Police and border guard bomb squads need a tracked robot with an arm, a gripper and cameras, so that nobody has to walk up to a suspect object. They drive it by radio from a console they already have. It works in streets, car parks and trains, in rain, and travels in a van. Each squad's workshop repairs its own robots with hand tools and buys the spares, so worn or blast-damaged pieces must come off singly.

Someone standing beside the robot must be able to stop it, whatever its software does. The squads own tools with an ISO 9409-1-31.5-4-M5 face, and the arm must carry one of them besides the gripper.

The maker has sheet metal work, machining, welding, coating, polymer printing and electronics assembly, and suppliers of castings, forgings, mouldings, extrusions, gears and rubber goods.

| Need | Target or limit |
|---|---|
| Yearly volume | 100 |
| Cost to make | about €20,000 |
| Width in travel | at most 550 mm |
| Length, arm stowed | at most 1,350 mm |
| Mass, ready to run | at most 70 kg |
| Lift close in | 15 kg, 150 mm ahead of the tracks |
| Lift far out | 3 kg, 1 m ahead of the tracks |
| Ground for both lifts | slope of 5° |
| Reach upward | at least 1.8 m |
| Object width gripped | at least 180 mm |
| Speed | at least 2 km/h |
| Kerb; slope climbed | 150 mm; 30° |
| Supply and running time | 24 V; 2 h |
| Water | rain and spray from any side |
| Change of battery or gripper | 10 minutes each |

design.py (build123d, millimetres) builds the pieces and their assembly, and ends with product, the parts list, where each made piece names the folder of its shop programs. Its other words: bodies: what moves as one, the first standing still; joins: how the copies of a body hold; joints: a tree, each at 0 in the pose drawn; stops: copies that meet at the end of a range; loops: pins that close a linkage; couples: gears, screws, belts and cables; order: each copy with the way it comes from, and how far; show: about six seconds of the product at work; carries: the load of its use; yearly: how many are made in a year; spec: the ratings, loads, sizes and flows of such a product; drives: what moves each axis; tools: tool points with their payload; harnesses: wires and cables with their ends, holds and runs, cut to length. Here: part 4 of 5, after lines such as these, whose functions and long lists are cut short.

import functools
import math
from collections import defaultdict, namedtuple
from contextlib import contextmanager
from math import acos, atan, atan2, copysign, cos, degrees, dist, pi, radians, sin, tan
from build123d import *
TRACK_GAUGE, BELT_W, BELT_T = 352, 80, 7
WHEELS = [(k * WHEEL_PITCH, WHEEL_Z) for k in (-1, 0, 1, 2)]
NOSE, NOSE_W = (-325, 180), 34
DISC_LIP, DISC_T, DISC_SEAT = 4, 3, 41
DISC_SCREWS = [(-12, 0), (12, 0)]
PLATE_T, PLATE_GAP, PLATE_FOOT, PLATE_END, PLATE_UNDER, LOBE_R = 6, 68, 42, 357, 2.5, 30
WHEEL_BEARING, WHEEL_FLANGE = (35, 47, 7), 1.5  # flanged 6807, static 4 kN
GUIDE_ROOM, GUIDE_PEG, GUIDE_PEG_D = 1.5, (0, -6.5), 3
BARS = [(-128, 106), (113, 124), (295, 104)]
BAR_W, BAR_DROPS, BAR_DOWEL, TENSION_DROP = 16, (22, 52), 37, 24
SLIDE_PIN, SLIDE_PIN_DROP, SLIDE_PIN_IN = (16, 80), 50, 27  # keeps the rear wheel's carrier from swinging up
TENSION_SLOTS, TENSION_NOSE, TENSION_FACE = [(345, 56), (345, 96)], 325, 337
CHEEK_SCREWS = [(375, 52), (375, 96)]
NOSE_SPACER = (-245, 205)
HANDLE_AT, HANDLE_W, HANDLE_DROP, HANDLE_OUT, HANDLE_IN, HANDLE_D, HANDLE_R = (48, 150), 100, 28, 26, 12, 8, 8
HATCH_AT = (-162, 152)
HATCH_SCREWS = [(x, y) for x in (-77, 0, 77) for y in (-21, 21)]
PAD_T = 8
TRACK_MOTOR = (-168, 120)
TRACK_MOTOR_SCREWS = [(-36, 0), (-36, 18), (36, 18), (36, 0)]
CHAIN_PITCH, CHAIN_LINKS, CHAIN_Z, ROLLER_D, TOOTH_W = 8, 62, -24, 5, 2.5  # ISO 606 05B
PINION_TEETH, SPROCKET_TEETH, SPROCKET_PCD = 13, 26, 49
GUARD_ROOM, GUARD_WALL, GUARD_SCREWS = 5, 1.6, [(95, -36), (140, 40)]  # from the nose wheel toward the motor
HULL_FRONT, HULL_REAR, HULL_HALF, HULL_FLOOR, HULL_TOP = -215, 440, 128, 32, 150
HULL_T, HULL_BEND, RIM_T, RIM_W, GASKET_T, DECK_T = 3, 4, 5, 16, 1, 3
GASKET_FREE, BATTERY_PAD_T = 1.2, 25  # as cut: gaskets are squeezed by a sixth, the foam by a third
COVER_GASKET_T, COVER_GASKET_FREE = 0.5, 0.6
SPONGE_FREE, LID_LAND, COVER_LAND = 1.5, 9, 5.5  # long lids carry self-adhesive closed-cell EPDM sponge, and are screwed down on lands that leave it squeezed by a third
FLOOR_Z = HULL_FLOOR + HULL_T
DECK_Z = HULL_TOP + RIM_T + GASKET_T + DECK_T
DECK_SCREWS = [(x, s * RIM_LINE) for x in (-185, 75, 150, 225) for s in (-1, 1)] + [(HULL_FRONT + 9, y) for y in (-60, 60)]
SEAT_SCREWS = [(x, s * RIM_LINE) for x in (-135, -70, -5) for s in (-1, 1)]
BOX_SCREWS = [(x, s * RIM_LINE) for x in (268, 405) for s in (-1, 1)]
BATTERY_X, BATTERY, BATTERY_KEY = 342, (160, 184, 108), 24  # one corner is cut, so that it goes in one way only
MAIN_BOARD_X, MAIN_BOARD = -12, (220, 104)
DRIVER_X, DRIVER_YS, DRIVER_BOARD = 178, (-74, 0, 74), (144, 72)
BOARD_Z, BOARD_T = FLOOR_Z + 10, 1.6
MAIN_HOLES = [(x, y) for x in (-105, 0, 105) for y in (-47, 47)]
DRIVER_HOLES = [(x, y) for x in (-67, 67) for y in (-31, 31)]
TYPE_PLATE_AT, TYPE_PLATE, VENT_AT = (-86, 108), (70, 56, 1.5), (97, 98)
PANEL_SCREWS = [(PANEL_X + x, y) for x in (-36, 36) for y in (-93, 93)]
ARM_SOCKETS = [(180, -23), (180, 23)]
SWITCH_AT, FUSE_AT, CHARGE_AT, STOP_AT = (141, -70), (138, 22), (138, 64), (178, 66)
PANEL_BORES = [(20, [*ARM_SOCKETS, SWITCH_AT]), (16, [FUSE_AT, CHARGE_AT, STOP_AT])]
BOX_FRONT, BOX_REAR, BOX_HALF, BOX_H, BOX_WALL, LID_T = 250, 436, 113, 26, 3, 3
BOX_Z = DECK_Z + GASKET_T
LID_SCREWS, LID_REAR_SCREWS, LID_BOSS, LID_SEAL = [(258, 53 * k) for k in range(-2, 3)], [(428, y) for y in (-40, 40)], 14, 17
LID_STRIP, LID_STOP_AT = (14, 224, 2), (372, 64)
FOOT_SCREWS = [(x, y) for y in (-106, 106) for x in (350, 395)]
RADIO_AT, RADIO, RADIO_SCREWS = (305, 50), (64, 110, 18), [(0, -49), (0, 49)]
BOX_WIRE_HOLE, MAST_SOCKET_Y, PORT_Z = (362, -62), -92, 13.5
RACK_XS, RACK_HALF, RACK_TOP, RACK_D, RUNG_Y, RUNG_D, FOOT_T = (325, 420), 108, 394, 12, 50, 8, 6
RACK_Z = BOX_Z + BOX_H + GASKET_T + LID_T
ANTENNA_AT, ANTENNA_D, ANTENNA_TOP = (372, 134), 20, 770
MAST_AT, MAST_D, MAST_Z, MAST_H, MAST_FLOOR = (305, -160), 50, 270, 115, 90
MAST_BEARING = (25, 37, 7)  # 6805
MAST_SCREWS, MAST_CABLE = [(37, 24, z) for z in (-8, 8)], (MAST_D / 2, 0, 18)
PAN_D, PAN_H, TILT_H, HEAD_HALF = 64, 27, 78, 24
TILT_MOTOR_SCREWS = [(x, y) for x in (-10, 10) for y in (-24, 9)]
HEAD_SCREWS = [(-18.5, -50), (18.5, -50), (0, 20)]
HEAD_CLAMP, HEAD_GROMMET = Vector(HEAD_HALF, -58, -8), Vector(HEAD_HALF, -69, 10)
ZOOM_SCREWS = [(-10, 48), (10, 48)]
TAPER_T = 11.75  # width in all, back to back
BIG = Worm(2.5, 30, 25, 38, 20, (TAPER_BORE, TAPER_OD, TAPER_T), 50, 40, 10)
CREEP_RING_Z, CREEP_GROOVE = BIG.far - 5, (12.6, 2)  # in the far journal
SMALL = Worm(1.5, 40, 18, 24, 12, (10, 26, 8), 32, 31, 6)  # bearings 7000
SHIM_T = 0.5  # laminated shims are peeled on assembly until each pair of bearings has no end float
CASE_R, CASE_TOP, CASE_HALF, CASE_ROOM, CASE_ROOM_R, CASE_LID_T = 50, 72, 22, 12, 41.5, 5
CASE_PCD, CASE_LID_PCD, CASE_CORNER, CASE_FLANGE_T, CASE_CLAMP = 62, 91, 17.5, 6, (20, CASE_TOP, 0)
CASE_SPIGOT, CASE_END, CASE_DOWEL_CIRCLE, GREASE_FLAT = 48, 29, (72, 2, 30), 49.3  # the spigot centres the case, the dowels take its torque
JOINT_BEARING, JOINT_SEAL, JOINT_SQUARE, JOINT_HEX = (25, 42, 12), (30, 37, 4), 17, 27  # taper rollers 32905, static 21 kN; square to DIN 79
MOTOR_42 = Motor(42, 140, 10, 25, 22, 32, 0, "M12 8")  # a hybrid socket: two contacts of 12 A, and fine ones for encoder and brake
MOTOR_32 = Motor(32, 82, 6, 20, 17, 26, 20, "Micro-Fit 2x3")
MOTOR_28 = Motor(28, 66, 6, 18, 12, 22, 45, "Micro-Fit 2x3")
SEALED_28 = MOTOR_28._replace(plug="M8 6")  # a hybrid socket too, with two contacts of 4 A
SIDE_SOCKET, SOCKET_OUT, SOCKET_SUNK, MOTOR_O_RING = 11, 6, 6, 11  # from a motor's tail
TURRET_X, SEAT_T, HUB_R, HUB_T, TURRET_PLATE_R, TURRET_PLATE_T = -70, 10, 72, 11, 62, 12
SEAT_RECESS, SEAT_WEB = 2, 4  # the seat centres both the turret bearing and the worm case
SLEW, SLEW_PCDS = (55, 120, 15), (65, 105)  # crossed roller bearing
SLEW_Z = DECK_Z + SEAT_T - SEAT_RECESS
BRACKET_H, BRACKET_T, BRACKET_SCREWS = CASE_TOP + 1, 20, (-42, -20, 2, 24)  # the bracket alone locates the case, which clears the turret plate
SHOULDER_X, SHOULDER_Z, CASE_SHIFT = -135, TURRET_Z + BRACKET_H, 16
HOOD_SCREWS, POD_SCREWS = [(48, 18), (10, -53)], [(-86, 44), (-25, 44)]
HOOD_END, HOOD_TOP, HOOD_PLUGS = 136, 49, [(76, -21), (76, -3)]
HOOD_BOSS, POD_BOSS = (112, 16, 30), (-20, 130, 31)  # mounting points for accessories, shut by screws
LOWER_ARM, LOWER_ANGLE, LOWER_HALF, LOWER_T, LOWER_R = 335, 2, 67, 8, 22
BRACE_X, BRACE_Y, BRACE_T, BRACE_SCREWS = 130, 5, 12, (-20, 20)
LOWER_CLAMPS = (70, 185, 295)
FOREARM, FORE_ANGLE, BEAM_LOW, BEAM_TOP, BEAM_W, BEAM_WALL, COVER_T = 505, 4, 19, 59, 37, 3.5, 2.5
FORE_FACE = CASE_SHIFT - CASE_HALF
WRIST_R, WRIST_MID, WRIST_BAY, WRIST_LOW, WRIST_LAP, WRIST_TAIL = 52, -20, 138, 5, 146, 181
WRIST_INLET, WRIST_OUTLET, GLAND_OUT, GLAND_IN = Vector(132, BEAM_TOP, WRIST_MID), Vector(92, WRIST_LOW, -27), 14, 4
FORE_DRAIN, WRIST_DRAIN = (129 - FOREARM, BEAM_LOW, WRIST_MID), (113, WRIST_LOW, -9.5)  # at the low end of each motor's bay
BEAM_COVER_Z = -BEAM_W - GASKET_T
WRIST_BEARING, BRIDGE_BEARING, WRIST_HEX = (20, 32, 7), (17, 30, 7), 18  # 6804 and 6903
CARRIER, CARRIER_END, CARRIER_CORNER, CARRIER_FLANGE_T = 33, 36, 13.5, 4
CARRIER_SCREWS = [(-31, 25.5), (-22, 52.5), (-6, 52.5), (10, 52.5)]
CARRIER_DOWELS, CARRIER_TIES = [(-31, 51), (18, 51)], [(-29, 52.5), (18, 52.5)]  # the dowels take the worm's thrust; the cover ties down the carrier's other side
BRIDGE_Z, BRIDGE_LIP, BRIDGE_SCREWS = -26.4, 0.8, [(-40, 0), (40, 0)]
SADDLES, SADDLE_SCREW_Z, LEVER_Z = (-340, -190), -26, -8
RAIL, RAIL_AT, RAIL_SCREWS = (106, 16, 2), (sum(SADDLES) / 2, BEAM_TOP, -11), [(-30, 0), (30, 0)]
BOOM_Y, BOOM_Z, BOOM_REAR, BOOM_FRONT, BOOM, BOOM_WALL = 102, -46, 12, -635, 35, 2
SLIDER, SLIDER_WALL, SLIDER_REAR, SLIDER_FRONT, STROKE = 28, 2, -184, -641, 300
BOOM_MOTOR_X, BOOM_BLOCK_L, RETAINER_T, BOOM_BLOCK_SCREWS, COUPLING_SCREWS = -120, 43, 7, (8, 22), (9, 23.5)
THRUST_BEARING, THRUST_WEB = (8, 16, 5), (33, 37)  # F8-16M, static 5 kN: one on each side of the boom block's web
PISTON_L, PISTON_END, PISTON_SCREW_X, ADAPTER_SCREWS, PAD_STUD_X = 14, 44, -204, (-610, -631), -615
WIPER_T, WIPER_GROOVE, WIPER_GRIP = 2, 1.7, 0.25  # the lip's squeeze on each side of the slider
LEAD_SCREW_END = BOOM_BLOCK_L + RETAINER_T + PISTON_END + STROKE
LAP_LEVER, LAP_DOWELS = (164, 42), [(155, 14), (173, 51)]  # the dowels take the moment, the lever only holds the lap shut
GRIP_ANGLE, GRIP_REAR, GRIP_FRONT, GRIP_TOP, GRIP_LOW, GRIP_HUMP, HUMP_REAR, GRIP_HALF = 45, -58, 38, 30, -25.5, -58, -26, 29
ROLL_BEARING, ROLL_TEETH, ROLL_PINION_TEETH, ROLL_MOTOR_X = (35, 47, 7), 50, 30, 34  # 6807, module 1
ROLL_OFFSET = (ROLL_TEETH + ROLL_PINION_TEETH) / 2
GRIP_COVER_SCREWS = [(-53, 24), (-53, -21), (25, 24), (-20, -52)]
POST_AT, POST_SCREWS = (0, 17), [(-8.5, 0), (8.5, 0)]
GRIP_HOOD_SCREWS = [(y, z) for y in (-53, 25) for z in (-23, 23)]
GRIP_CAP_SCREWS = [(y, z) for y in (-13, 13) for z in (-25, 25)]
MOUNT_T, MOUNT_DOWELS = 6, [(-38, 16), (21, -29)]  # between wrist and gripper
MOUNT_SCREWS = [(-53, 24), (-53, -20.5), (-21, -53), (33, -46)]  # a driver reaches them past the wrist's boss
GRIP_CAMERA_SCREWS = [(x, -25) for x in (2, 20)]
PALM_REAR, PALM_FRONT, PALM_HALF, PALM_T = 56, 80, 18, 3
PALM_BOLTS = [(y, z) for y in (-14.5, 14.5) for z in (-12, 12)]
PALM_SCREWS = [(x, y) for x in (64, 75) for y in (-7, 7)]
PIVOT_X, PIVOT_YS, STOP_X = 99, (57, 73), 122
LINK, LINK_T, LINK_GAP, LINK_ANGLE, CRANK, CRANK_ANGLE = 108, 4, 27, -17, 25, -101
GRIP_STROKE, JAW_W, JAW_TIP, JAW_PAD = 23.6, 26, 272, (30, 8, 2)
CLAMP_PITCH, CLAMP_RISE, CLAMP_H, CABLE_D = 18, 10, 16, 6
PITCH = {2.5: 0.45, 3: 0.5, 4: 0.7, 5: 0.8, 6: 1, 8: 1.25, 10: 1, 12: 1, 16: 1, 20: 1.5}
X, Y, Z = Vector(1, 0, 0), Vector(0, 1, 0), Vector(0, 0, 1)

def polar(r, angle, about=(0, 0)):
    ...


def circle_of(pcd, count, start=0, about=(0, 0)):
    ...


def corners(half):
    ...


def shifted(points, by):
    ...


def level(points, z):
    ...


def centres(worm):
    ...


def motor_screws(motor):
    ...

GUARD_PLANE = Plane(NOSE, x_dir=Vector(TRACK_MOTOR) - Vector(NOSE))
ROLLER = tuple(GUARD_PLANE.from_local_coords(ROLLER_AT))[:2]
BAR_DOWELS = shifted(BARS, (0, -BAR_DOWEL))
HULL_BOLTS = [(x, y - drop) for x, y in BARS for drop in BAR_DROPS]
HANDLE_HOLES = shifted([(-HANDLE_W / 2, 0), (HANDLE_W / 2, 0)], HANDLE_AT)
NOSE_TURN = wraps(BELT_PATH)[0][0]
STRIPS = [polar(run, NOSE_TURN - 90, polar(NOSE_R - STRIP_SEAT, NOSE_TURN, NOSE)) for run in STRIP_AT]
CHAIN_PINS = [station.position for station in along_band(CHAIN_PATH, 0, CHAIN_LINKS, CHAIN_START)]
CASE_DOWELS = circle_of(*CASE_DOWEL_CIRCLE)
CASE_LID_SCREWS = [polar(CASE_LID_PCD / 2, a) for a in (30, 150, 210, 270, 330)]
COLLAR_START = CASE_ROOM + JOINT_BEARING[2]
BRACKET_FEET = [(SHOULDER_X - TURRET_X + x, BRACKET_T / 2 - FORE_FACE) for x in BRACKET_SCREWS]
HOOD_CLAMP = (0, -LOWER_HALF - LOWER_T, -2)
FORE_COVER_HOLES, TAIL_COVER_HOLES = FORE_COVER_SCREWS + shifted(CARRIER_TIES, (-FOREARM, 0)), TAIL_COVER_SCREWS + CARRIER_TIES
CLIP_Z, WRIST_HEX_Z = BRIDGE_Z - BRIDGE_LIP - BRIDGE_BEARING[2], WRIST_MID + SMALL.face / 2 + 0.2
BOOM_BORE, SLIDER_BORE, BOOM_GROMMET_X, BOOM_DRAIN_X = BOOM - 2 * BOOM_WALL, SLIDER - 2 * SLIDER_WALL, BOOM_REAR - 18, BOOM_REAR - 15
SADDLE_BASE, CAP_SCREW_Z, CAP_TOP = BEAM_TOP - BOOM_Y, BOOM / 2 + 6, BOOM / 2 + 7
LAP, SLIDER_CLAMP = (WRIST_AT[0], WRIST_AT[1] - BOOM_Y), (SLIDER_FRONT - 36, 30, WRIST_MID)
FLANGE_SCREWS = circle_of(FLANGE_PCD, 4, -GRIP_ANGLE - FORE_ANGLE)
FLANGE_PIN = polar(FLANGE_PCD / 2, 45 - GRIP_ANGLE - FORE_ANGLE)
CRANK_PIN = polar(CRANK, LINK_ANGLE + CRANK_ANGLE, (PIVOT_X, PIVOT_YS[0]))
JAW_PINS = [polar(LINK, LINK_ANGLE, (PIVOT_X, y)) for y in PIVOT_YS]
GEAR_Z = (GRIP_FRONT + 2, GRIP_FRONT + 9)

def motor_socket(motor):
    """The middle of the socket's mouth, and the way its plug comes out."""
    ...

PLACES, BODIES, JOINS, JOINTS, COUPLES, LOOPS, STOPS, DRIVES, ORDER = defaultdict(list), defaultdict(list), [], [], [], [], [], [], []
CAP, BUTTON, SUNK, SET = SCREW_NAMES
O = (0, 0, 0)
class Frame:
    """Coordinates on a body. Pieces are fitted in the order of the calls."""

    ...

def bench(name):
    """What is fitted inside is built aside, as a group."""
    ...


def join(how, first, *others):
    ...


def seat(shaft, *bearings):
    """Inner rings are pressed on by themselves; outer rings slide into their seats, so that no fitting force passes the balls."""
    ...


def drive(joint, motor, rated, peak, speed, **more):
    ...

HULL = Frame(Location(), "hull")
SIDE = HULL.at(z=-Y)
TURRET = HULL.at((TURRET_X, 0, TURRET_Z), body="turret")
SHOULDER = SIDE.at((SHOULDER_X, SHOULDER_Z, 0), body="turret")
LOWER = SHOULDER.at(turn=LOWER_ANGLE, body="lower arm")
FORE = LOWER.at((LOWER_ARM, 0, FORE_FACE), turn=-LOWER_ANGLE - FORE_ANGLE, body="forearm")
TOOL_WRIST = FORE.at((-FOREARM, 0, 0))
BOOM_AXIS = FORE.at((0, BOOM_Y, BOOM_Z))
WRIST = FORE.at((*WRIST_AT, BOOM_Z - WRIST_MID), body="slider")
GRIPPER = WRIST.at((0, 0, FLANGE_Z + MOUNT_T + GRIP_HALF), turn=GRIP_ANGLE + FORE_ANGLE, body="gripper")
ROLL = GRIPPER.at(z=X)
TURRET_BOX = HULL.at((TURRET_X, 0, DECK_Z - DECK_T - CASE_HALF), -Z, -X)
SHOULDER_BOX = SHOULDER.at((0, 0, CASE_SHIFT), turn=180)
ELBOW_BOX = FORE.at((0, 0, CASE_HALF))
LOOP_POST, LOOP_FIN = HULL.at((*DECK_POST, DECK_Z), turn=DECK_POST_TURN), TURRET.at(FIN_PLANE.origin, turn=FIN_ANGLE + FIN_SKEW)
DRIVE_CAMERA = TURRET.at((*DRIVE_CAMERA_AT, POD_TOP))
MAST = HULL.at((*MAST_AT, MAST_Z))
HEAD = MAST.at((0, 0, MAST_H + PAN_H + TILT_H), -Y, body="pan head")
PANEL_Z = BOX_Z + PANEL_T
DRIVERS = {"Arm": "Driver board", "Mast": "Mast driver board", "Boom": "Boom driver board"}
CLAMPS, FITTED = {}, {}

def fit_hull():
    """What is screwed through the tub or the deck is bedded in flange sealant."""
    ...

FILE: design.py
def fit_track(side, s):
    f, out, name = SIDE.at((0, 0, s * TRACK_GAUGE / 2)), s * Z, side.lower()
    plate, face, wheels = (PLATE_GAP + PLATE_T) / 2, BELT_W / 2, []
    bodies = [f"{name} track", *[f"{name} wheel {k}" for k in (1, 2, 3, 4)]]
    hubs = [f.at((*c, 0), out, Vector(polar(1, NOSE_TURN - 35 * k)), body=body) for k, (c, body) in enumerate(zip([NOSE, *WHEELS], bodies))]

    def wheel_set(k):
        """Each pair of bearings is shut in between the wheel's shoulders and the plates, by its flanges."""
        hub = hubs[k]
        with bench(f"{hub.body} set") as group:
            wheels.append(hub.fit("Road wheel" if k else "Nose wheel"))
            if not k:
                FITTED[hub.body] = hub.fit("Sprocket", (0, 0, CHAIN_Z), come=-Z)
                hub.screws(BUTTON, 4, 10, level(circle_of(SPROCKET_PCD, 6), CHAIN_Z - TOOTH_W / 2), -Z)
            for way in (Z, -Z):
                seat(wheels[k], hub.at(body="hull").bearing("F6807", WHEEL_BEARING, way * (PLATE_GAP / 2 - WHEEL_FLANGE), way, hub.body, kind="sealed flanged ball bearing C3", flange=WHEEL_FLANGE))
        f.put(group, out, 100)

    def guide(point, way):
        f.fit("Belt guide", (*point, way * face), way * Z, x=way * X)
        f.screws(BUTTON, 5, 20, [(*point, way * (face + GUIDE_ROOM + DISC_T))], way * Z, "blackened steel")

    def wheel_discs(numbers, way):
        for k in numbers:
            hubs[k].fit("Wheel disc" if k else "Nose disc", (0, 0, way * DISC_SEAT), way * Z)
            hubs[k].screws(BUTTON, 5, 16, level(DISC_SCREWS, way * (DISC_SEAT + DISC_T)), way * Z)

    def side_plate(piece, z):
        copy = f.fit(piece, (0, 0, z))
        join("clamp", copy, *f.put([f.copy("Wear strip", c, turn=NOSE_TURN - 90) for c in level(STRIPS, z)], Vector(polar(1, NOSE_TURN)), 20))

    with bench(f"{name} track frame") as frame:
        side_plate("Inner plate", -s * plate)
        for k, (piece, point, dowel) in enumerate(zip(("Cross bar", "Cross bar", "Tension bar"), BARS, BAR_DOWELS), 1):
            with bench(f"{name} bar {k}") as bar:
                join("press", f.fit(piece, point, out, x=s * X), *[f.fit("Dowel 5x12", (*dowel, way * (PLATE_GAP / 2 - 6.5)), way * Z, travel=20) for way in (1, -1)])
            f.put(bar, out, 80)
        f.fit("Nose spacer", NOSE_SPACER, out, travel=80)
        guide(NOSE_SPACER, -s)
        with bench(f"{name} tension bolt") as bolt:
            f.fit("Tension bolt", (TENSION_NOSE - 5.3, BARS[2][1] - TENSION_DROP, 0), X)
            f.fit("Thin nut M8", (BARS[2][0] + BAR_W / 2, BARS[2][1] - TENSION_DROP, 0), X, -X)
        f.put(bolt, X, 90)
        guard = f.at((*NOSE, -s * PLATE_GAP / 2), out, GUARD_PLANE.x_dir)
        guard.fit("Chain guard" if s > 0 else "Right chain guard", travel=80)
        guard.screws(BUTTON, 4, 8, [(x, s * y, 2.5) for x, y in GUARD_SCREWS], then=[Z * 60])
        for k in range(4):
            wheel_set(k)
        wheel_discs(range(4), -1)
    pad = -s * (face + PAD_T / 2)
    f.put([f.copy("Motor pad", (0, 0, pad)), *[f.copy("Track pad", c) for c in level(BARS[1:], pad)]], out)
    f.put(frame, out)
    wall = -face - PAD_T - HULL_T
    f.screws(BUTTON, 6, 30, level(HULL_BOLTS, s * wall), -out, then=[Y * 130 - out * 40])

    rotor = f.at(TRACK_MOTOR, out, max(CHAIN_PINS, key=lambda pin: pin.X) - Vector(TRACK_MOTOR), body=f"{name} pinion")
    with bench(f"{name} track motor") as unit:
        motor = f.put([f.copy(f"{side} track motor", (*TRACK_MOTOR, s * wall)), rotor.copy(f"{side} track motor shaft", (0, 0, wall))])
        rotor.fit("Key 4x14", (3.5, 0, wall + 19), X, x=Z)
        pinion = rotor.fit("Chain pinion", (0, 0, CHAIN_Z))
        rotor.screws(SET, 4, 6, [(-11.99, 0, CHAIN_Z - 10)], -X)
    f.put(unit, path=[f.way(-out * 45), f.way(X * 15), f.way(Y * 130)])
    f.screws(CAP, 5, 25, level(shifted(TRACK_MOTOR_SCREWS, TRACK_MOTOR), s * (wall - 8.5)), -out, then=[out * -60, X * 40, Y * 130])
    chain = f.put([f.copy("Chain", (0, 0, s * CHAIN_Z))], in_place="threaded")[0]  # closed slack on the pinion, while the frame is still open
    jockey = f.at((*ROLLER, -s * PLATE_GAP / 2), out, GUARD_PLANE.x_dir)
    with bench(f"{name} chain roller") as roller:
        jockey.fit("Roller stud")
        jockey.fit("Chain roller", (0, 0, 0.3), come=-Z)
    f.put(roller, out, 90)
    jockey.fit("Slot cover", (0, 0, -PLATE_T), -Z)
    jockey.screws(BUTTON, 6, 16, [(0, 0, -PLATE_T - DISC_T)], -Z)  # ahead of the hull, where a key reaches it on the finished robot

    with bench(f"{name} outer plate") as outside:
        side_plate("Outer plate", s * plate)
        with bench(f"{name} handle") as handle:
            f.fit("Handle", (*HANDLE_AT, s * face), out, x=s * X)
            f.put([f.copy("Thin nut M8", c, out) for c in level(HANDLE_HOLES, s * face)], -out, 25)
        f.put(handle, out)
        f.put([f.copy("Thin nut M8", c, -out) for c in level(HANDLE_HOLES, s * PLATE_GAP / 2)], -out, 20)
    f.put(outside, out)
    f.screws(BUTTON, 8, 20, level(BARS[:2], s * face), out)
    f.screws(BUTTON, 8, 20, level(BARS[2:], s * face), out, "blackened steel")
    with bench(f"{name} tensioner") as tensioner:
        join("press", f.fit("Tension block"), f.fit("Slide pin", (TENSION_FACE + SLIDE_PIN_IN, BARS[2][1] - SLIDE_PIN_DROP, 0), -X))
        f.put([f.copy("Guide stud", c, -out) for c in level(TENSION_SLOTS, -s * PLATE_GAP / 2)], -out, 25)
        f.fit("Tension cheek", (0, 0, -s * plate), come=-out)
        wheel_set(4)
        f.fit("Tension cheek", (0, 0, s * plate), come=out)
        for way in (1, -1):
            f.screws(BUTTON, 5, 16, level(CHEEK_SCREWS[:1], way * face), way * Z, "blackened steel")
        guide(CHEEK_SCREWS[1], -s)
        wheel_discs([4], -1)
    f.put(tensioner, X, 190)
    with bench(f"{name} belt") as endless:
        carcass = f.fit("Belt carcass")
        belt = f.put([f.copy("Belt")], in_place="poured")[0]
    f.put(endless, in_place="threaded")  # slipped on from the side with the rear wheel forward
    join("overmould", carcass, belt)
    f.screws(BUTTON, 6, 16, level(TENSION_SLOTS, s * face), out)  # all that is undone to set or change a belt lies on the outside
    guide(NOSE_SPACER, s)
    guide(CHEEK_SCREWS[1], s)
    wheel_discs(range(5), 1)
    f.fit("Chain cover", (*HATCH_AT, s * (face + 1)), come=out)
    f.screws(BUTTON, 4, 8, level(shifted(HATCH_SCREWS, HATCH_AT), s * (face + 2)), out, "blackened steel")

    for body, centre in zip([*bodies, rotor.body], [NOSE, *WHEELS, TRACK_MOTOR]):
        f.joint(body, "hull", body, Z, centre)
    COUPLES.append({"follows": rotor.body, "drive": bodies[0], "between": [pinion, FITTED[bodies[0]]], "belt": chain})
    COUPLES.extend({"follows": body, "drive": bodies[0], "between": [wheel, wheels[0]], "belt": belt} for body, wheel in zip(bodies[1:], wheels[1:]))
    drive(bodies[0], motor, 15, 30, 600, brake=True)


def worm_bearing(name, f, w, z, come=Z):
    """They stand face to face, so that the shim under the motor's flange sets both."""
    if w is SMALL:
        return f.bearing("7000", w.bearing, (0, 0, z), Z, f"{name} worm", come, 100, "angular contact ball bearing")
    back = f.at((0, 0, z + TAPER_T * (z > 0)), -copysign(1, z) * Z)
    return f.put([back.copy("Bearing 30202 outer ring"), back.copy("Bearing 30202 inner ring", body=f"{name} worm")], come, 100)


def fit_worm(name, f, w, size, flange, flange_t, spin, socket_turn=0, **screwed):
    """The worm with its bearings, the shim, and last the motor, which pulls off with its flange; f lies along the worm, x toward the wheel."""
    worm_frame, piece = f.at(turn=spin, body=f"{name} worm"), "Worm" if w is BIG else "Wrist worm"
    motor, face = (MOTOR_42, MOTOR_32)[w is SMALL], f.at((0, 0, -w.near - flange_t), turn=180)
    with bench(f"{name} worm shaft") as spindle:
        worm = worm_frame.fit(piece)
        seat(worm, worm_bearing(name, f, w, SHIM_T - w.near, -Z))
        if w is SMALL:
            seat(worm, worm_bearing(name, f, w, w.far - w.bearing[2]))
        else:
            join("press", worm_frame.fit("Creep ring", (0, 0, CREEP_RING_Z), travel=20), worm, FITTED[f"{name} cone"])
    f.put(spindle, -Z, 100, **screwed)
    f.fit(f"{piece} shim", (0, 0, -w.near), come=-Z)
    with bench(f"{name} motor") as unit:
        FITTED[name] = face.motor(size, worm_frame.body, socket_turn, spin + 180)
        face.fit(flange)
        face.screws(SUNK, 3, flange_t + 6, level(motor_screws(motor), flange_t))
    f.put(unit, -Z)
    f.joint(worm_frame.body, f.body, worm_frame.body)
    return worm


def fit_worm_box(name, f, output, shaft_piece, turn, ratio, motor=42, socket_turn=0):
    """turn: how far the shaft stands turned in the case."""
    out, y = f.at(turn=turn, body=output), centres(BIG)
    along, seal = f.at((0, y, 0), X, -Y), CASE_END - JOINT_SEAL[2]
    with bench(f"{name} box") as box:
        case = f.fit("Worm case")
        join("press", case, *f.put([f.copy("Dowel 8x14", c) for c in level(CASE_DOWELS, -CASE_END)], -Z, 20))
        _, FITTED[f"{name} cone"] = worm_bearing(name, along, BIG, BIG.far - BIG.bearing[2], -Z)
        with bench(f"{name} wheel") as rotor:
            shaft = FITTED[f"{name} shaft"] = out.fit(shaft_piece)
            wheel = out.fit("Worm wheel", travel=90)
            out.fit("Wheel spacer", (0, 0, BIG.face / 2))
            seat(shaft, *[f.bearing("32905", JOINT_BEARING, way * CASE_ROOM, way, output, travel=100, kind="taper roller bearing") for way in (Z, -Z)])
        f.put(rotor, Z, 130)
        f.fit("Joint shim", (0, 0, COLLAR_START))
        lid = f.fit("Worm lid")
        f.screws(BUTTON, 4, 12, level(CASE_LID_SCREWS, CASE_HALF + CASE_LID_T))
        worm = fit_worm(name, along, BIG, motor, "Motor flange", CASE_FLANGE_T, turn * BIG.teeth, socket_turn, lead=round(pi * BIG.module, 4), at=along.point(O))
        f.screws(CAP, 4, 16, [(-CASE_R - CASE_FLANGE_T, y + a, b) for a, b in corners(CASE_CORNER)], -X)
        f.fit("Grease plug", (0, -GREASE_FLAT, 0), -Y, travel=20)
        if name != "elbow":
            f.screws(SET, 4, 4, [CASE_CLAMP], Y)  # shuts the cable clamp's hole
        if shaft_piece == "Arm shaft":
            for housing, way in ((lid, Z), (case, -Z)):
                join("press", housing, f.fit("Joint seal", way * seal, way, travel=80))
    join("press", shaft, wheel)
    COUPLES.append({"follows": f"{name} worm", "drive": name, "ratio": ratio, "between": [worm, wheel]})
    return box


def fit_cable_post(piece, f, sheet, screw):
    f.fit(piece)
    f.screws(BUTTON, 3, screw, level(POST_SCREWS, 3))
    f.put([f.copy("Lock nut M3", c, -Z) for c in level(POST_SCREWS, -sheet)], -Z, 20)


def fit_deck():
    boards = [(HULL.at((MAIN_BOARD_X, 0, BOARD_Z)), "Main board", MAIN_HOLES), *[(HULL.at((DRIVER_X, y, BOARD_Z)), piece, DRIVER_HOLES) for piece, y in zip(DRIVERS.values(), DRIVER_YS)]]
    for k, (f, piece, points) in enumerate(boards, 1):  # undone from below, a board comes out through the battery hatch
        with bench(f"board {k}") as board:
            f.fit(piece)
            f.put([f.copy("Standoff", c, -Z) for c in points], -Z, 20)
            f.screws(CAP, 3, 6, level(points, BOARD_T))
        f.put(board, Z, 130)
        f.screws(BUTTON, 3, 8, level(points, HULL_FLOOR - BOARD_Z), -Z)
    HULL.fit("Deck gasket", (0, 0, HULL_TOP + RIM_T + GASKET_T / 2))
    with bench("deck") as deck:
        join("press", HULL.fit("Deck", (0, 0, DECK_Z - DECK_T)), *HULL.put([HULL.copy("Clinch nut", c, -Z) for c in level(PANEL_SCREWS, DECK_Z - DECK_T)], -Z, 20))
        fit_cable_post("Deck post", LOOP_POST, DECK_T, 12)
        HULL.put(fit_worm_box("turret", TURRET_BOX, "turret", "Turret shaft", 0, -BIG.teeth, "42 turret", 90), -Z)
        f = HULL.at((TURRET_X, 0, SLEW_Z))
        HULL.fit("Turret seat", (0, 0, DECK_Z))
        f.screws(BUTTON, 6, 16, level(circle_of(CASE_PCD, 6), DECK_Z + SEAT_WEB - SLEW_Z))
        rings = f.put([f.copy("Turret bearing outer ring"), f.copy("Turret bearing inner ring", body="turret")])
        f.screws(CAP, 5, 16, level(circle_of(SLEW_PCDS[1], 8), SLEW[2] - 5.4))
        join("press", rings[0], f.fit("Turret seal", (0, 0, SEAT_RECESS)))  # stretched on
        join("press", FITTED["turret shaft"], TURRET.fit("Turret hub", (0, 0, -HUB_T - TURRET_PLATE_T)))  # the shaft is backed through the lid
        join("press", "Worm lid-1", TURRET_BOX.fit("Sealing cap", (0, 0, CASE_END - JOINT_SEAL[2])))
        HULL.fit("Deck vent", (*VENT_AT, DECK_Z))
        HULL.put([HULL.copy("Panel nut M16", (*VENT_AT, DECK_Z - DECK_T), -Z)], -Z, 60)
    with bench("plug plate") as panel:
        HULL.fit("Plug plate", (0, 0, BOX_Z))
        for piece, point in zip(("Arm socket", "Arm socket", "Fuse holder", "Charging socket", "Stop button"), (*ARM_SOCKETS, FUSE_AT, CHARGE_AT, STOP_AT)):
            HULL.fit(piece, (*point, PANEL_Z))
        switch = HULL.put([HULL.copy("Main switch", (*SWITCH_AT, PANEL_Z)), HULL.copy("Switch key", (*SWITCH_AT, PANEL_Z + 24), body="switch key")])
        HULL.put([HULL.copy(f"Panel nut M{d}", c, -Z) for d, points in PANEL_BORES for c in level(points, BOX_Z)], -Z, 40)
    HULL.put(deck, Z, 80)
    HULL.fit("Panel gasket", (0, 0, DECK_Z + GASKET_T / 2))
    HULL.put(panel)
    HULL.screws(BUTTON, 4, 10, level(PANEL_SCREWS, PANEL_Z))
    HULL.screws(BUTTON, 5, 10, level(DECK_SCREWS, DECK_Z), finish="blackened steel")
    HULL.screws(SUNK, 5, 20, level(SEAT_SCREWS, DECK_Z + SEAT_T), finish="blackened steel")
    HULL.put([HULL.copy("Arm plug", (*c, PANEL_Z + 12), turn=180) for c in ARM_SOCKETS])
    HULL.fit("Battery", (BATTERY_X, 0, FLOOR_Z), travel=140)
    HULL.joint("main switch", "hull", "switch key", point=(*SWITCH_AT, PANEL_Z + 24), range=[0, 90], holds_by=switch)


def fit_radio_box():
    """It is the battery's lid: after four screws and two plugs it lifts off with frame, mast and antenna."""
    f = HULL.at((0, 0, BOX_Z))
    f.fit("Hatch gasket", (0, 0, -GASKET_T / 2))
    with bench("radio box") as group:
        box = f.fit("Radio box")
        join("glue", box, f.fit("Battery pad", (BATTERY_X + 18, 28, -BATTERY_PAD_T), come=-Z))
        f.put([f.copy("Radio", (*RADIO_AT, BOX_WALL))], path=[[0, -12, 0], [0, 0, 40]])
        f.screws(CAP, 3, 6, level(shifted(RADIO_SCREWS, RADIO_AT), BOX_WALL + 3))
        f.fit("Mast socket", (BOX_REAR, MAST_SOCKET_Y, PORT_Z), X)
        f.fit("Port plug", (BOX_REAR, -MAST_SOCKET_Y, PORT_Z), X)
        f.put([f.copy("Panel nut M16", (BOX_REAR - BOX_WALL, MAST_SOCKET_Y, PORT_Z), -X)], path=[[-12, 0, 0], [0, 0, 40]])
        join("snap", box, f.fit("Box grommet", (*BOX_WIRE_HOLE, BOX_WALL)), f.fit("Port grommet", (RADIO_AT[0] - 18, BOX_HALF, PORT_Z), Y))
    f.put(group)
    f.screws(BUTTON, 5, 14, level(BOX_SCREWS, BOX_WALL))
    with bench("radio lid") as lid:
        join("glue", f.fit("Radio lid", (0, 0, BOX_H + GASKET_T)), f.fit("Lid gasket", (0, 0, BOX_H + GASKET_T - SPONGE_FREE / 2), come=-Z))
        HULL.fit("Stop button", (*LID_STOP_AT, RACK_Z))  # reached from behind, where the frame keeps the arm off
        HULL.fit("Panel nut M16", (*LID_STOP_AT, RACK_Z - LID_T), -Z, travel=30)
    f.put(lid)
    HULL.screws(SUNK, 4, 10, level(LID_REAR_SCREWS, RACK_Z), finish="blackened steel")
    HULL.fit("Lid strip", (LID_SCREWS[0][0], 0, RACK_Z))
    HULL.screws(BUTTON, 5, 14, level(LID_SCREWS, RACK_Z + LID_STRIP[2]))
    with bench("rack") as rack:  # TIG welded in a jig
        rungs = HULL.put([HULL.copy("Rack rung", (sum(RACK_XS) / 2, y, RACK_TOP), X) for y in (-RUNG_Y, RUNG_Y)])
        rails = [HULL.fit("Rack rail", (x, 0, RACK_TOP), Y, way * X, x=Z) for x, way in zip(RACK_XS, (-1, 1))]
        for s, foot in ((-1, "Rack foot"), (1, "Antenna foot")):
            posts = HULL.put([HULL.copy("Rack post", (x, s * RACK_HALF, RACK_Z), x=s * Y) for x in RACK_XS], -Z)
            join("weld", HULL.fit(foot, (0, 0, RACK_Z), come=-Z), *posts)
            for rail, post in zip(rails, posts):
                join("weld", rail, post, rungs[s > 0])
    HULL.put(rack)
    HULL.screws(BUTTON, 5, 20, level(FOOT_SCREWS, RACK_Z + FOOT_T), finish="blackened steel")
    HULL.fit("Antenna socket", (*ANTENNA_AT, RACK_Z + FOOT_T))
    HULL.fit("Antenna", (*ANTENNA_AT, RACK_Z + FOOT_T + 4))


def fit_mast():
    pan, tilt = MAST.at((0, 0, MAST_H), body="pan head"), HEAD.at(body="camera")
    with bench("camera head") as head:
        case = HEAD.fit("Tilt case")
        join("snap", case, HEAD.fit("Head grommet", HEAD_GROMMET, X))
        tilt_motor = HEAD.put([HEAD.copy("Tilt motor"), tilt.copy("Tilt motor shaft")], Z, 70)
        HEAD.screws(SUNK, 3, 12, level(TILT_MOTOR_SCREWS, -HEAD_HALF), -Z)
        HEAD.fit("Tilt gasket", (0, 0, HEAD_HALF - COVER_T - COVER_GASKET_T / 2))
        cover = HEAD.fit("Tilt cover", (0, 0, HEAD_HALF - COVER_T))
        HEAD.screws(SUNK, 3, 8, level(HEAD_SCREWS, HEAD_HALF), finish="blackened steel")
        for s, housing in ((1, cover), (-1, case)):
            join("press", housing, HEAD.fit("Tilt seal", (0, 0, s * (HEAD_HALF - 2.3)), s * Z))
            cheek = tilt.fit("Tilt cheek", (0, 0, s * (HEAD_HALF + 5)), come=s * Z)
            tilt.screws(SET, 4, 12, [(0, -14.4, s * (HEAD_HALF + 5))], -Y)
        join("glue", cheek, tilt.fit("Tilt cap", (0, 0, -HEAD_HALF - 9), -Z))
        tilt.fit("Zoom camera", come=Y)
        for s in (1, -1):
            tilt.screws(BUTTON, 4, 14, level(ZOOM_SCREWS, s * (HEAD_HALF + 9)), s * Z, "blackened steel")
        tilt.fit("Lamp", (-12, 93, 0), -X, Y)
        spindle = pan.fit("Pan spindle", come=-Z)
        pan.screws(CAP, 4, 20, [(x, 0, 15) for x in (-19.5, 19.5)], -Z)
        bearings = [MAST.bearing("6805", MAST_BEARING, (0, 0, MAST_H - k * MAST_BEARING[2]), Z, "pan head", -Z) for k in (1, 2)]
        seat(spindle, *bearings)
        CLAMPS["head"] = HEAD.cable_clamp(HEAD_CLAMP, X, Y)
    with bench("mast") as mast:
        tube = MAST.fit("Mast tube")
        FITTED["pan"] = MAST.at((0, 0, MAST_FLOOR)).motor(28, "pan head", travel=120)
        MAST.screws(SUNK, 3, 10, level(motor_screws(MOTOR_28), MAST_FLOOR + 4))
        CLAMPS["mast"] = MAST.cable_clamp(MAST_CABLE, X, Z)
        MAST.put(head)
        join("glue", tube, *[outer for outer, _ in bearings])  # retaining compound
        pan.screws(SET, 4, 10, [(12.4, 0, -17)], X)
        join("press", tube, MAST.fit("Mast plug", (MAST_D / 2, 0, MAST_FLOOR + 8), X, travel=20))
    f = MAST.at((0, 0, 70), x=Vector(RACK_XS[0] - MAST_AT[0], -RACK_HALF - MAST_AT[1]))
    HULL.put(mast, -Y, 100)
    for piece, s in (("Mast clamp", -1), ("Mast clamp cap", 1)):
        join("clamp", f.fit(piece, O, s * Z, s * Y, 40), tube, "Rack post-1")
    f.screws(CAP, 5, 35, MAST_SCREWS, Y, "blackened steel")
    MAST.joint("pan", "hull", "pan head", range=[-180, 180])
    HEAD.joint("tilt", "pan head", "camera", -Z, range=[-45, 90])
    drive("pan", FITTED["pan"], 1.5, 2, 45)
    drive("tilt", tilt_motor, 1.5, 2, 45)


def fit_turret():
    with bench("turret plate") as plate:
        TURRET.fit("Turret plate")
        SHOULDER.fit("Shoulder bracket", (0, 0, FORE_FACE), come=Y)
        TURRET.screws(CAP, 6, 20, level(BRACKET_FEET, 6.5 - TURRET_PLATE_T), -Z)
    TURRET.put(plate)
    TURRET.screws(CAP, 5, 30, level(circle_of(SLEW_PCDS[0], 8), -5.5), then=[X * 80])
    SHOULDER.put(fit_worm_box("shoulder", SHOULDER_BOX, "lower arm", "Arm shaft", LOWER_ANGLE, BIG.teeth), path=[SHOULDER.way(Z * 75), [0, 0, 150]])
    SHOULDER.screws(CAP, 6, 20, level(circle_of(CASE_PCD, 6), FORE_FACE - BRACKET_T + 9), -Z)
    with bench("motor hood") as hood:
        join("press", TURRET.fit("Motor hood"), *[TURRET.fit("Threaded insert", c, way, travel=15) for c, way in ((HOOD_CLAMP, -Y), (HOOD_BOSS, Y))])  # their knurls are melted in
        TURRET.screws(BUTTON, 4, 8, [HOOD_BOSS], Y, "blackened steel")
        join("press", "Motor hood-1", *TURRET.put([TURRET.copy("Hood plug", c) for c in level(HOOD_PLUGS, HOOD_TOP)], Z, 20))
    TURRET.put(hood)
    TURRET.screws(CAP, 5, 12, level(HOOD_SCREWS[:1], 4))
    TURRET.fit("Hood knob", (*HOOD_SCREWS[1], 4))
    CLAMPS["turret"] = TURRET.cable_clamp(HOOD_CLAMP, -Y, -X, "Turret cable clamp")
    with bench("camera pod") as pod:
        join("press", TURRET.fit("Camera pod"), TURRET.fit("Threaded insert", POD_BOSS, Y, travel=15))
        TURRET.screws(BUTTON, 4, 8, [POD_BOSS], Y)
    TURRET.put(pod, path=[[0, 0, 5], [0, 60, 0], [0, 0, 130]])
    TURRET.screws(CAP, 5, 12, level(POD_SCREWS, 4), then=[Z * 120])
    TURRET.joint("turret", "hull", "turret", range=[-100, 100])
    drive("turret", FITTED["turret"], 40, 60, 15, brake=True)


def fit_wrist_drive(name, f, beam, output):
    out, y = f.at(body=output), centres(SMALL)
    join("press", beam, *f.put([f.copy("Dowel 5x8", c, -Z) for c in CARRIER_DOWELS], Z, 20))
    with bench(f"{name} shaft") as spindle:
        shaft = out.fit("Wrist shaft")
        left = f.bearing("6804", WRIST_BEARING, O, -Z, output)
        out.fit("Wrist spacer", (0, 0, -WRIST_BEARING[2]), -Z)
    f.put(spindle)
    with bench(f"{name} cartridge") as cartridge:
        f.fit("Worm carrier")
        worm = fit_worm(name, f.at((0, y, WRIST_MID), -X, -Y), SMALL, 32, "Wrist motor flange", CARRIER_FLANGE_T, 0)
        f.screws(CAP, 3, 10, [(SMALL.near + CARRIER_FLANGE_T, y + a, WRIST_MID + b) for a, b in corners(CARRIER_CORNER)], X)
        wheel = out.fit("Wrist wheel", (0, 0, WRIST_MID), come=-Y)
    f.put(cartridge, -Z)  # the throated wheel goes in with its worm, in mesh
    join("press", shaft, wheel)
    out.fit("Wrist shim", (0, 0, WRIST_MID - SMALL.face / 2), -Z)
    f.screws(SUNK, 3, 10, level(CARRIER_SCREWS, 0), finish="blackened steel")
    f.fit("Bearing bridge", come=-Z)
    f.screws(CAP, 4, 16, level(BRIDGE_SCREWS, 4.5 - BEAM_W), -Z)
    right = f.bearing("6903", BRIDGE_BEARING, (0, 0, CLIP_Z), Z, output, -Z)
    join("snap", shaft, out.fit("Circlip 17", (0, 0, CLIP_Z - 0.05), -Z))
    seat(shaft, left, right)
    COUPLES.append({"follows": f"{name} worm", "drive": name, "ratio": -SMALL.teeth, "between": [worm, wheel]})
    drive(name, FITTED[name], 40, 55, 20)


def fit_beam_cover(f, name, screws):
    with bench(f"{name.lower()} cover") as cover:
        join("glue", f.fit(f"{name} cover", (0, 0, BEAM_COVER_Z)), f.fit(f"{name} gasket", (0, 0, BEAM_COVER_Z + SPONGE_FREE / 2)))
    f.put(cover, -Z)
    f.screws(SUNK, 3, 8, level(screws, BEAM_COVER_Z - COVER_T), -Z, "blackened steel")

def fit_arm():
    with bench("forearm") as forearm:
        fit_wrist_drive("tool wrist", TOOL_WRIST, FORE.fit("Forearm"), "tool flange")
        TOOL_WRIST.fit("Forearm gland", WRIST_INLET, Y, travel=20)
        FORE.fit("Drain plug", FORE_DRAIN, -Y, travel=20)
        FORE.put(fit_worm_box("elbow", ELBOW_BOX, "lower arm", "Arm shaft", LOWER_ANGLE + FORE_ANGLE, BIG.teeth), Z, 90)
        FORE.screws(CAP, 6, 16, level(circle_of(CASE_PCD, 6), -7), -Z)
        fit_beam_cover(FORE, "Forearm", FORE_COVER_HOLES)
        rail = FORE.at(RAIL_AT, Y)
        rail.fit("Forearm rail")
        rail.screws(CAP, 4, 6, level(RAIL_SCREWS, RAIL[2]), finish="blackened steel")
        FORE.fit("Arm camera", (SADDLES[0] + 16, centres(SMALL), 11), -X, Z)
        clip = FORE.at((SADDLES[0] + 6, centres(SMALL), 0), X)
        join("clamp", "Arm camera-1", clip.fit("Camera clamp", come=Y))
        clip.screws(CAP, 4, 25, [(x, 18, 0) for x in (-15.5, 15.5)], Y)
        CLAMPS["elbow"] = ELBOW_BOX.cable_clamp(CASE_CLAMP, Y, -X)
    HULL.put(forearm, Z, 150)
    for x in (0, LOWER_ARM):
        LOWER.fit("Short collar", (x, 0, CASE_SHIFT + COLLAR_START))
        LOWER.fit("Long collar", (x, 0, CASE_SHIFT - COLLAR_START), -Z, travel=90)
    for s in (-1, 1):
        plate = LOWER.fit("Lower arm plate", (0, 0, s * (LOWER_HALF + LOWER_T / 2)), come=s * Z)
        join("press", plate, FITTED["shoulder shaft"], FITTED["elbow shaft"])  # drawn on by the caps' screws
        if s < 0:
            LOWER.fit("Arm brace", (BRACE_X, BRACE_Y, 0), Y, Z, 150)
        for x in (0, LOWER_ARM):
            LOWER.fit("Shaft cap", (x, 0, s * (LOWER_HALF + LOWER_T)), s * Z)
        LOWER.screws(SUNK, 6, 16, [(x, 0, s * (LOWER_HALF + LOWER_T + 5)) for x in (0, LOWER_ARM)], s * Z)
        LOWER.screws(BUTTON, 6, 20, [(BRACE_X + x, BRACE_Y, s * (LOWER_HALF + LOWER_T)) for x in BRACE_SCREWS], s * Z)
    DRIVE_CAMERA.fit("Drive camera")
    DRIVE_CAMERA.screws(CAP, 4, 10, [(x, 0, -4) for x in (-15, 15)], -Z, then=[X * 130, Z * 250])
    for name, x in zip(("shoulder", "lower arm", "lower elbow"), LOWER_CLAMPS):
        CLAMPS[name] = LOWER.cable_clamp((x, 0, LOWER_HALF + LOWER_T), Z, X)
    LOWER.joint("shoulder", "turret", "lower arm", range=[0, 150], after={"elbow": 75})  # the folded forearm would meet the ground
    FORE.joint("elbow", "lower arm", "forearm", -Z, range=[0, 150], after={"shoulder": 60})  # with the shoulder stowed the controller stops it at 75, short of the frame
    TOOL_WRIST.joint("tool wrist", "forearm", "tool flange", range=[-110, 110])
    drive("shoulder", FITTED["shoulder"], 160, 200, 8, brake=True)  # 15 N m x 30 gives 180 N m from rest and 225 running
    drive("elbow", FITTED["elbow"], 160, 200, 10, brake=True)


def fit_boom():
    f, slider = BOOM_AXIS, BOOM_AXIS.at(body="slider")
    motor = f.at((BOOM_MOTOR_X, 0, 0), -X)
    rotor = motor.at(body="lead screw")
    with bench("piston") as runner:
        piston = slider.fit("Boom piston", (SLIDER_REAR + PISTON_L, 0, 0), -X)
        nut = slider.fit("Lead nut", (SLIDER_REAR + PISTON_L - 0.5, 0, 0), -X, X)
        slider.screws(SET, 3, 6, [(SLIDER_REAR + PISTON_L / 2, 14, 0)], Y)
    with bench("boom drive") as unit:
        motor.fit("Boom block")
        for z, way in zip(THRUST_WEB, (-Z, Z)):
            motor.fit("Thrust bearing", (0, 0, z), way)
        screw = rotor.fit("Lead screw")
        rotor.fit("Screw coupling", come=-Z)  # screwed on until the thrust bearings have no play
        retainer = motor.fit("Bearing retainer", (0, 0, BOOM_BLOCK_L), travel=380)
        FITTED["telescope"] = motor.motor("28 boom", rotor.body)
        motor.screws(CAP, 3, 50, level(motor_screws(MOTOR_28), BOOM_BLOCK_L + RETAINER_T - 4))
        for flat, length, z in zip((2.4, 3.3), (4, 3), COUPLING_SCREWS):
            rotor.screws(SET, 3, length, [(flat + length, 0, z)], X)
        motor.put(runner, Z, 380)
        stop = rotor.fit("Screw stop", (0, 0, LEAD_SCREW_END))
        rotor.screws(BUTTON, 4, 12, [(0, 0, LEAD_SCREW_END + 6)])
        slider.fit("Slider tube", come=-X, travel=380)
        for s in (1, -1):
            slider.screws(SUNK, 3, 8, [(PISTON_SCREW_X, 0, s * SLIDER / 2)], s * Z)
    with bench("boom") as boom:
        tube = f.fit("Boom tube")
        pads = [f.put([f.copy("Boom pad", (BOOM_FRONT, 0, 0), way)], path=[f.way(-way * 3), f.way(-X * 60)])[0] for way in (Y, -Y, Z, -Z)]
        join("press", tube, *pads)
        with bench("wiper") as wiper:
            mouth = [f.fit("Wiper cap", (BOOM_FRONT, 0, 0), -X), f.fit("Boom wiper", (BOOM_FRONT - WIPER_GROOVE / 2, 0, 0), X)]
        f.put(wiper, -X)
        join("glue", tube, mouth[0])  # epoxy; with the slider out, the wiper folds out of its groove
        f.put(unit, X, 680)
        join("press", slider.fit("Wrist adapter", come=-X), *slider.put([slider.copy("Dowel", c) for c in level(shifted(LAP_DOWELS, LAP), -13)], Z, 40))
        for s in (1, -1):  # the drive, not yet screwed to the tube, is pushed 50 further for these
            slider.screws(SUNK, 3, 8, [(x, 0, s * SLIDER / 2) for x in ADAPTER_SCREWS], s * Z, aside={copy: f.way(X * 50) for copy in (tube, *pads, *mouth)})
        for s in (1, -1):
            f.screws(BUTTON, 4, 8, [(BOOM_MOTOR_X - x, 0, s * BOOM / 2) for x in BOOM_BLOCK_SCREWS], s * Z, "blackened steel")
        join("snap", tube, f.fit("Short grommet", (BOOM_GROMMET_X, 0, BOOM / 2)))
    for x, name in zip(SADDLES, ("front saddle", "rear saddle")):
        f.fit("Boom saddle", (x, 0, 0), come=Y)
        f.screws(CAP, 6, 25, [(x + dx, -BOOM / 2 - 12, SADDLE_SCREW_Z - BOOM_Z) for dx in (-13, 13)], Y)
        CLAMPS[name] = f.cable_clamp((x + 9, SADDLE_BASE + 14, -30), -Z, -X)
    FORE.fit("Saddle lever", (SADDLES[0] - 6, BEAM_TOP + 8, LEVER_Z), Y, x=-X)
    f.put(boom, Y)
    for x in SADDLES:
        join("clamp", tube, f.fit("Boom cap", (x, 0, 0), come=Y))
        f.put([f.copy("Wing screw", (x, CAP_TOP, -CAP_SCREW_Z), Y)], Y)
        f.screws(BUTTON, 5, 45, [(x, CAP_TOP, CAP_SCREW_Z)], Y, "blackened steel")
    CLAMPS["slider"] = slider.cable_clamp(SLIDER_CLAMP, -Z, -X)
    f.joint("telescope", "forearm", "slider", -X, (SLIDER_REAR, 0, 0), "slide", range=[0, STROKE])
    motor.joint(rotor.body, "forearm", rotor.body)
    COUPLES.append({"follows": rotor.body, "drive": "telescope", "ratio": -180, "between": [screw, nut], "unit": True})
    STOPS.extend([{"joint": "telescope", "at": 0, "between": [piston, retainer]}, {"joint": "telescope", "at": STROKE, "between": [piston, stop]}])
    drive("telescope", FITTED["telescope"], 400, 600, 15)


def fit_finger(side, s):
    f, layer, left = GRIPPER.at(z=s * Z, body="palm"), s * (LINK_GAP + LINK_T) / 2, s * Z
    jaw, links = f.at(body=f"{side} jaw"), [f.at(body=f"{side} {name}") for name in ("crank", "link")]

    def fit_links(z, come):
        return [link.fit(piece, (PIVOT_X, y, z), come=come, turn=LINK_ANGLE) for link, piece, y in zip(links, ("Crank link", "Finger link"), PIVOT_YS)]

    far = fit_links(-layer, X)
    with bench(jaw.body) as tip:
        jaw_copy = jaw.fit("Jaw")
        join("glue", jaw_copy, *jaw.put([jaw.copy("Jaw pad", (JAW_TIP - JAW_PAD[0] / 2, 0, z * (JAW_W - JAW_PAD[1]) / 2), Y) for z in (-1, 1)], -Y))
    f.put(tip, left)
    pins = [link.put([link.copy("Pivot pin", (PIVOT_X, y, 0)), *[link.copy("Link pin", c) for c in eyes]], left)
            for link, y, eyes in zip(links, PIVOT_YS, ([JAW_PINS[0], CRANK_PIN], JAW_PINS[1:]))]
    for link, y, its_pins, *plates in zip(links, PIVOT_YS, pins, far, fit_links(layer, left)):
        for plate in plates:
            join("press", plate, *its_pins)
        f.joint(link.body, "palm", link.body, Z, (PIVOT_X, y, 0))
    f.joint(jaw.body, links[0].body, jaw.body, Z, JAW_PINS[0])
    LOOPS.append({"between": [jaw.body, links[1].body], "at": f.point(JAW_PINS[1]), "axis": f.way(Z)})
    LOOPS.append({"between": ["crosshead", links[0].body], "type": "slot", "at": f.point(CRANK_PIN), "axis": f.way(Z), "along": f.way(Y)})


def build_gripper():
    barrel, palm, screw = ROLL.at(body="palm"), GRIPPER.at(body="palm"), ROLL.at(body="grip screw")
    pinion = ROLL.at((-ROLL_OFFSET, 0, 0), turn=180 + 180 / ROLL_PINION_TEETH, body="roll pinion")
    GRIPPER.fit("Gripper case")
    GRIPPER.fit("Gripper camera", (0, GRIP_HUMP, 0), come=-Y)
    GRIPPER.screws(CAP, 3, 8, [(x, GRIP_HUMP - 3, z) for x, z in GRIP_CAMERA_SCREWS], -Y)
    with bench("roll motor") as unit:
        face = ROLL.at((-ROLL_OFFSET, 0, ROLL_MOTOR_X))
        FITTED["roll"] = face.motor(28, pinion.body, shaft_turn=180 + 180 / ROLL_PINION_TEETH)
        face.put([face.copy("Motor O-ring", (0, 0, MOTOR_O_RING - SEALED_28.length))], -Z, 30)
    face.put(unit, -Z, 120)
    ROLL.screws(SUNK, 3, 10, level(shifted(motor_screws(MOTOR_28), (-ROLL_OFFSET, 0)), GRIP_FRONT))
    with bench("barrel") as group:
        gear = barrel.fit("Roll barrel")
        seat(gear, ROLL.bearing("6807", ROLL_BEARING, (0, 0, GRIP_FRONT), -Z, "palm", travel=120))
        FITTED["grip"] = barrel.at((0, 0, PALM_REAR - 6)).motor("28 grip", screw.body, turn=45, travel=140)
        barrel.screws(SUNK, 3, 12, level(circle_of(MOTOR_28.pcd, 4), PALM_REAR))
        screw.fit("Thrust washer", (0, 0, PALM_REAR + 1), -Z, Z)
        screw.fit("Grip screw")
    ROLL.put(group, Z, 130)
    ROLL.bearing("6807", ROLL_BEARING, (0, 0, GRIP_REAR), Z, "palm", -Z)
    join("snap", gear, barrel.fit("Circlip 35", (0, 0, GRIP_REAR - 0.05), -Z))
    pinion.fit("Roll pinion")
    pinion.screws(SET, 4, 5, [(7.4, 0, GEAR_Z[1] + 3)], X)
    ROLL.fit("Gear hood", (0, 0, GRIP_FRONT), travel=100)
    ROLL.screws(CAP, 3, 16, level(GRIP_HOOD_SCREWS, GRIP_FRONT + 10))
    ROLL.fit("Gripper cap", (0, 0, GRIP_REAR), come=-Z)
    ROLL.screws(BUTTON, 3, 12, level(GRIP_CAP_SCREWS, GRIP_REAR - 8), -Z)
    ROLL.put([ROLL.copy("Slip ring", (0, 0, GRIP_REAR - 8)), barrel.copy("Slip ring rotor", (0, 0, GRIP_REAR - 8))], -Z)
    ROLL.screws(BUTTON, 3, 6, level(circle_of(20, 3), GRIP_REAR - 11), -Z)
    barrel.fit("Thrust bearing", (0, 0, PALM_REAR + 14))
    with bench("palm") as group:
        stop = barrel.fit("Palm block")
        palm.fit("Palm plate", (0, 0, -PALM_HALF), -Z)
        palm.screws(SUNK, 4, 10, level(PALM_SCREWS, -PALM_HALF - PALM_T), -Z)
    barrel.put(group, Z, 80)
    barrel.screws(CAP, 4, 25, level(PALM_BOLTS, PALM_FRONT - 7))
    slide = palm.at((CRANK_PIN[0], 0, 0), body="crosshead")
    with bench("crosshead") as crosshead:
        join("press", slide.fit("Crosshead"), slide.fit("Grip nut", O, X))
    palm.put(crosshead, X)
    fit_finger("upper", 1)
    fit_finger("lower", -1)
    post = palm.fit("Stop post", (STOP_X, 0, 0))
    palm.fit("Palm plate", (0, 0, PALM_HALF))
    palm.screws(SUNK, 4, 10, level(PALM_SCREWS, PALM_HALF + PALM_T))
    top = GRIP_HALF + COVER_GASKET_T
    GRIPPER.fit("Gripper gasket", (0, 0, top - COVER_GASKET_T / 2))
    with bench("gripper cover") as cover:
        GRIPPER.fit("Gripper cover", (0, 0, top))
        fit_cable_post("Cable post", GRIPPER.at((*POST_AT, top + 2)), 2, 10)
    GRIPPER.put(cover)
    GRIPPER.screws(BUTTON, 3, 8, level(GRIP_COVER_SCREWS, top + 2))
    ROLL.joint("roll", "gripper", "palm", after={"wrist": 131})
    pinion.joint(pinion.body, "gripper", pinion.body)
    ROLL.joint("grip", "palm", "crosshead", kind="slide", range=[0, GRIP_STROKE], after={"wrist": 131})
    ROLL.joint(screw.body, "palm", screw.body)
    COUPLES.append({"follows": pinion.body, "drive": "roll", "ratio": -ROLL_TEETH / ROLL_PINION_TEETH, "between": ["Roll pinion-1", gear]})
    COUPLES.append({"follows": screw.body, "drive": "grip", "ratio": -360 / PITCH[8], "between": ["Grip screw-1", "Grip nut-1"]})
    STOPS.extend([{"joint": "grip", "at": 0, "between": ["Crosshead-1", stop]}, {"joint": "grip", "at": GRIP_STROKE, "between": ["Crosshead-1", post]}])
    drive("roll", FITTED["roll"], 7, 10, 60)
    drive("grip", FITTED["grip"], 2200, 2600, 2.7)


def fit_wrist():
    with bench("wrist") as wrist:
        fit_wrist_drive("wrist", WRIST, WRIST.fit("Wrist body"), "gripper")
        for piece, point, way in (("Wrist gland", WRIST_INLET, Y), ("Wrist gland", WRIST_OUTLET, -Y), ("Drain plug", WRIST_DRAIN, -Y)):
            WRIST.fit(piece, point, way, travel=20)
        CLAMPS["wrist"] = WRIST.cable_clamp((128, WRIST_LOW, WRIST_MID), -Y, Z)
    WRIST.put(wrist)
    WRIST.fit("Wrist lever", LAP_LEVER, turn=5)
    WRIST.joint("wrist", "slider", "gripper", range=[0, 220])


def fit_gripper():
    """It is built and tried on the bench, and changed with four screws and three plugs."""
    with bench("gripper mount") as mount:
        join("press", GRIPPER.fit("Gripper mount", (0, 0, -GRIP_HALF)), GRIPPER.fit("Dowel 5x8", (*FLANGE_PIN, 4 - GRIP_HALF - MOUNT_T), -Z, travel=20),
             *GRIPPER.put([GRIPPER.copy("Dowel 5x8", c) for c in level(MOUNT_DOWELS, -GRIP_HALF - 4)], -Z, 20))
    GRIPPER.put(mount)
    GRIPPER.screws(SUNK, 5, 12, level(FLANGE_SCREWS, -GRIP_HALF))
    with bench("gripper") as gripper:
        build_gripper()
    GRIPPER.put(gripper)
    GRIPPER.screws(CAP, 5, 14, level(MOUNT_SCREWS, -GRIP_HALF - MOUNT_T), -Z, then=[Z * -30])


def fit_covers():
    join("press", "Boom tube-1", BOOM_AXIS.fit("Boom plug", (BOOM_REAR, 0, 0), X, travel=20))  # held by ribs that are left undrawn
    fit_beam_cover(WRIST, "Wrist", TAIL_COVER_HOLES)


fit_hull()
fit_track("Left", 1)
fit_track("Right", -1)
fit_deck()
fit_turret()
fit_arm()
fit_boom()
fit_wrist()
fit_gripper()
fit_covers()
fit_radio_box()
fit_mast()


# ---------------------------------------------------------------- wiring
#
# Rails   VBAT 24 V: battery, 40 A MAXI fuse and main switch to the main board; charging goes through the 12 A panel fuse to the pack's own protected inlet
#         SAFE_24V, 1 A: VBAT through a 2 A fuse and both stop buttons; it alone feeds the track brakes, the contactor's coil and the precharge, and enables the track bridges
#         VM 24 V: VBAT through the contactor; blade fuses of 20 A to each track, and of 20, 7.5 and 15 A to the drivers, whose brakes close without it
#         +12V (cameras), RADIO_12V and +5V (encoders), 1 A each: converters on a 2 A fuse of their own, which stay on after a stop
# Main board    two bridges, brake outputs and encoder inputs: Left track and Right track; Stop, Radio and Rear camera by the harnesses of those names
# Arm driver    by Arm outlet and Arm: shoulder and elbow (7 A fuses, AWG18) with their brakes, tool wrist (4 A, AWG22), drive and arm cameras
# Mast driver   by Mast outlet: turret (4 A, AWG22) with its brake; on by Mast tail and Mast: pan, tilt and lamp (1 A, AWG24), zoom camera
# Boom driver   by Boom outlet and Boom: telescope (3 A) and wrist (4 A) on AWG22, roll (1.5 A, AWG24), gripper camera; on by Grip: grip (3 A, AWG22)
# The absolute encoders of each driver are chained on one RS-485 pair; the mast's goes on to the zoom camera, for zoom and focus.

HARNESSES = []
MOTOR_PINS, BRAKE_PINS, CAMERA_PINS = {1: (1, 2), 2: (4, 5), 3: (7, 8), 4: (10, 11)}, {1: (12, 3), 2: (13, 6)}, {1: (18, 19, 20), 2: (21, 22, 9)}
BUS_PINS, ZOOM_BUS_PINS, BUS_NETS = (14, 15, 16, 17), (4, 5), ("ENC_5V", "GND", "BUS_A", "BUS_B")
ENCODER_PINS, MAST_PINS, MAST_BUS_PINS, MAST_CAMERA_PINS = (3, 4, 5, 6), {2: (1, 2), 3: (3, 4), 4: (5, 6)}, (7, 8, 9, 10), (11, 12, 13)
VIDEOS = {"Arm": ("V_DRIVE", "V_ARM"), "Mast": ("V_ZOOM",), "Boom": ("V_GRIP",)}
RADIO_NETS = ("RADIO_12V", "GND", "TX", "RX", "VIDEO", "GND", "STOP_MID", "SAFE_24V")
HEAVY, MEDIUM, LIGHT, FINE = ("AWG18 PTFE", 5.5), ("AWG22 PTFE", 3.2), ("AWG24 PTFE", 0.8), ("AWG28 PTFE", 0.3)
MOTOR_WIRES = {"Arm": (HEAVY, HEAVY, MEDIUM), "Boom": (MEDIUM, MEDIUM, LIGHT, ("AWG22 PTFE", 2.3))}
COLOURS = ("red", "black", "orange", "brown", "white", "yellow", "green", "blue", "violet", "grey")


def harness(name, after, ends, runs, wires=(), cables=(), bus=((), ()), **holds):
    HARNESSES.append({"name": name, "after": after, "ends": ends, "holds": holds, "runs": runs, "wires": [*wires, *bus[0]], "cables": [*cables, *bus[1]]})


def on(copy, by, at, out, row=None, exit=None, **more):
    """An end, in the coordinates of its piece."""
    name, number = copy.rsplit("-", 1)
    f = Frame(PLACES[name][int(number) - 1], None)
    ways = {word: f.way(way) for word, way in (("out", out), ("row", row), ("exit", exit)) if way}
    return {"on": copy, "by": by, "at": f.point(at), **ways, **more}


def on_board(board, ref, **more):
    return {"board": board, "ref": ref, **more}


def on_motor(name, motor, exit=None):
    more = {"amps": 12, "mm2": 1.5} if motor is MOTOR_42 else {"row": X, "fitted_in_place": True} | ({"amps": 4} if motor is SEALED_28 else {})
    return on(FITTED[name][0], motor.plug, *motor_socket(motor), exit=exit, **more)


def on_arm_plug(k):
    return {**on(f"Arm plug-{k}", "M23 26", (36, 0, 32), X, keyed=f"insert coding {k}"), "on": f"Arm socket-{k}", "drawn": f"Arm plug-{k}"}


def inline(by, y, s, other):
    """One half of a plug pair that lies on the battery."""
    return {"by": by, "at": [290, y, 151], "out": [s, 0, 0], "row": [0, 1, 0], "mates": f"{other}.pair", "fitted_in_place": s > 0}


def clamp(name, s):
    f = CLAMPS[name]
    return {"by": f.clamp, "at": f.point(0, s * CLAMP_PITCH / 2, CLAMP_RISE), "along": f.way(X)}


def gland(name, k=1):
    f = Frame(PLACES[name][k - 1], None)
    return {"by": f"{name}-{k}", "at": f.point(0, 0, (GLAND_OUT - GLAND_IN) / 2), "along": f.way(Z)}


def tie(copy, f, at, along):
    return {"tie": copy, "at": f.point(at), "along": f.way(along)}


def sleeved(*via):
    return {"via": list(via), "cover": "braid"}


def wires(source, target, nets, pins, sizes, their_pins=None, colours=COLOURS):
    return [[net, f"{source}.{a}", f"{target}.{b}", f"{size} {colour}", amps]
            for net, a, b, (size, amps), colour in zip(nets, pins, their_pins or range(1, 13), sizes, colours)]


def cable(kind, d, source, target, nets, pins, their_pins, amps):
    return {"kind": kind, "d": d, "from": source, "to": target, "cores": [[net, str(a), str(b), colour, amps] for net, a, b, colour in zip(nets, pins, their_pins, COLOURS)]}
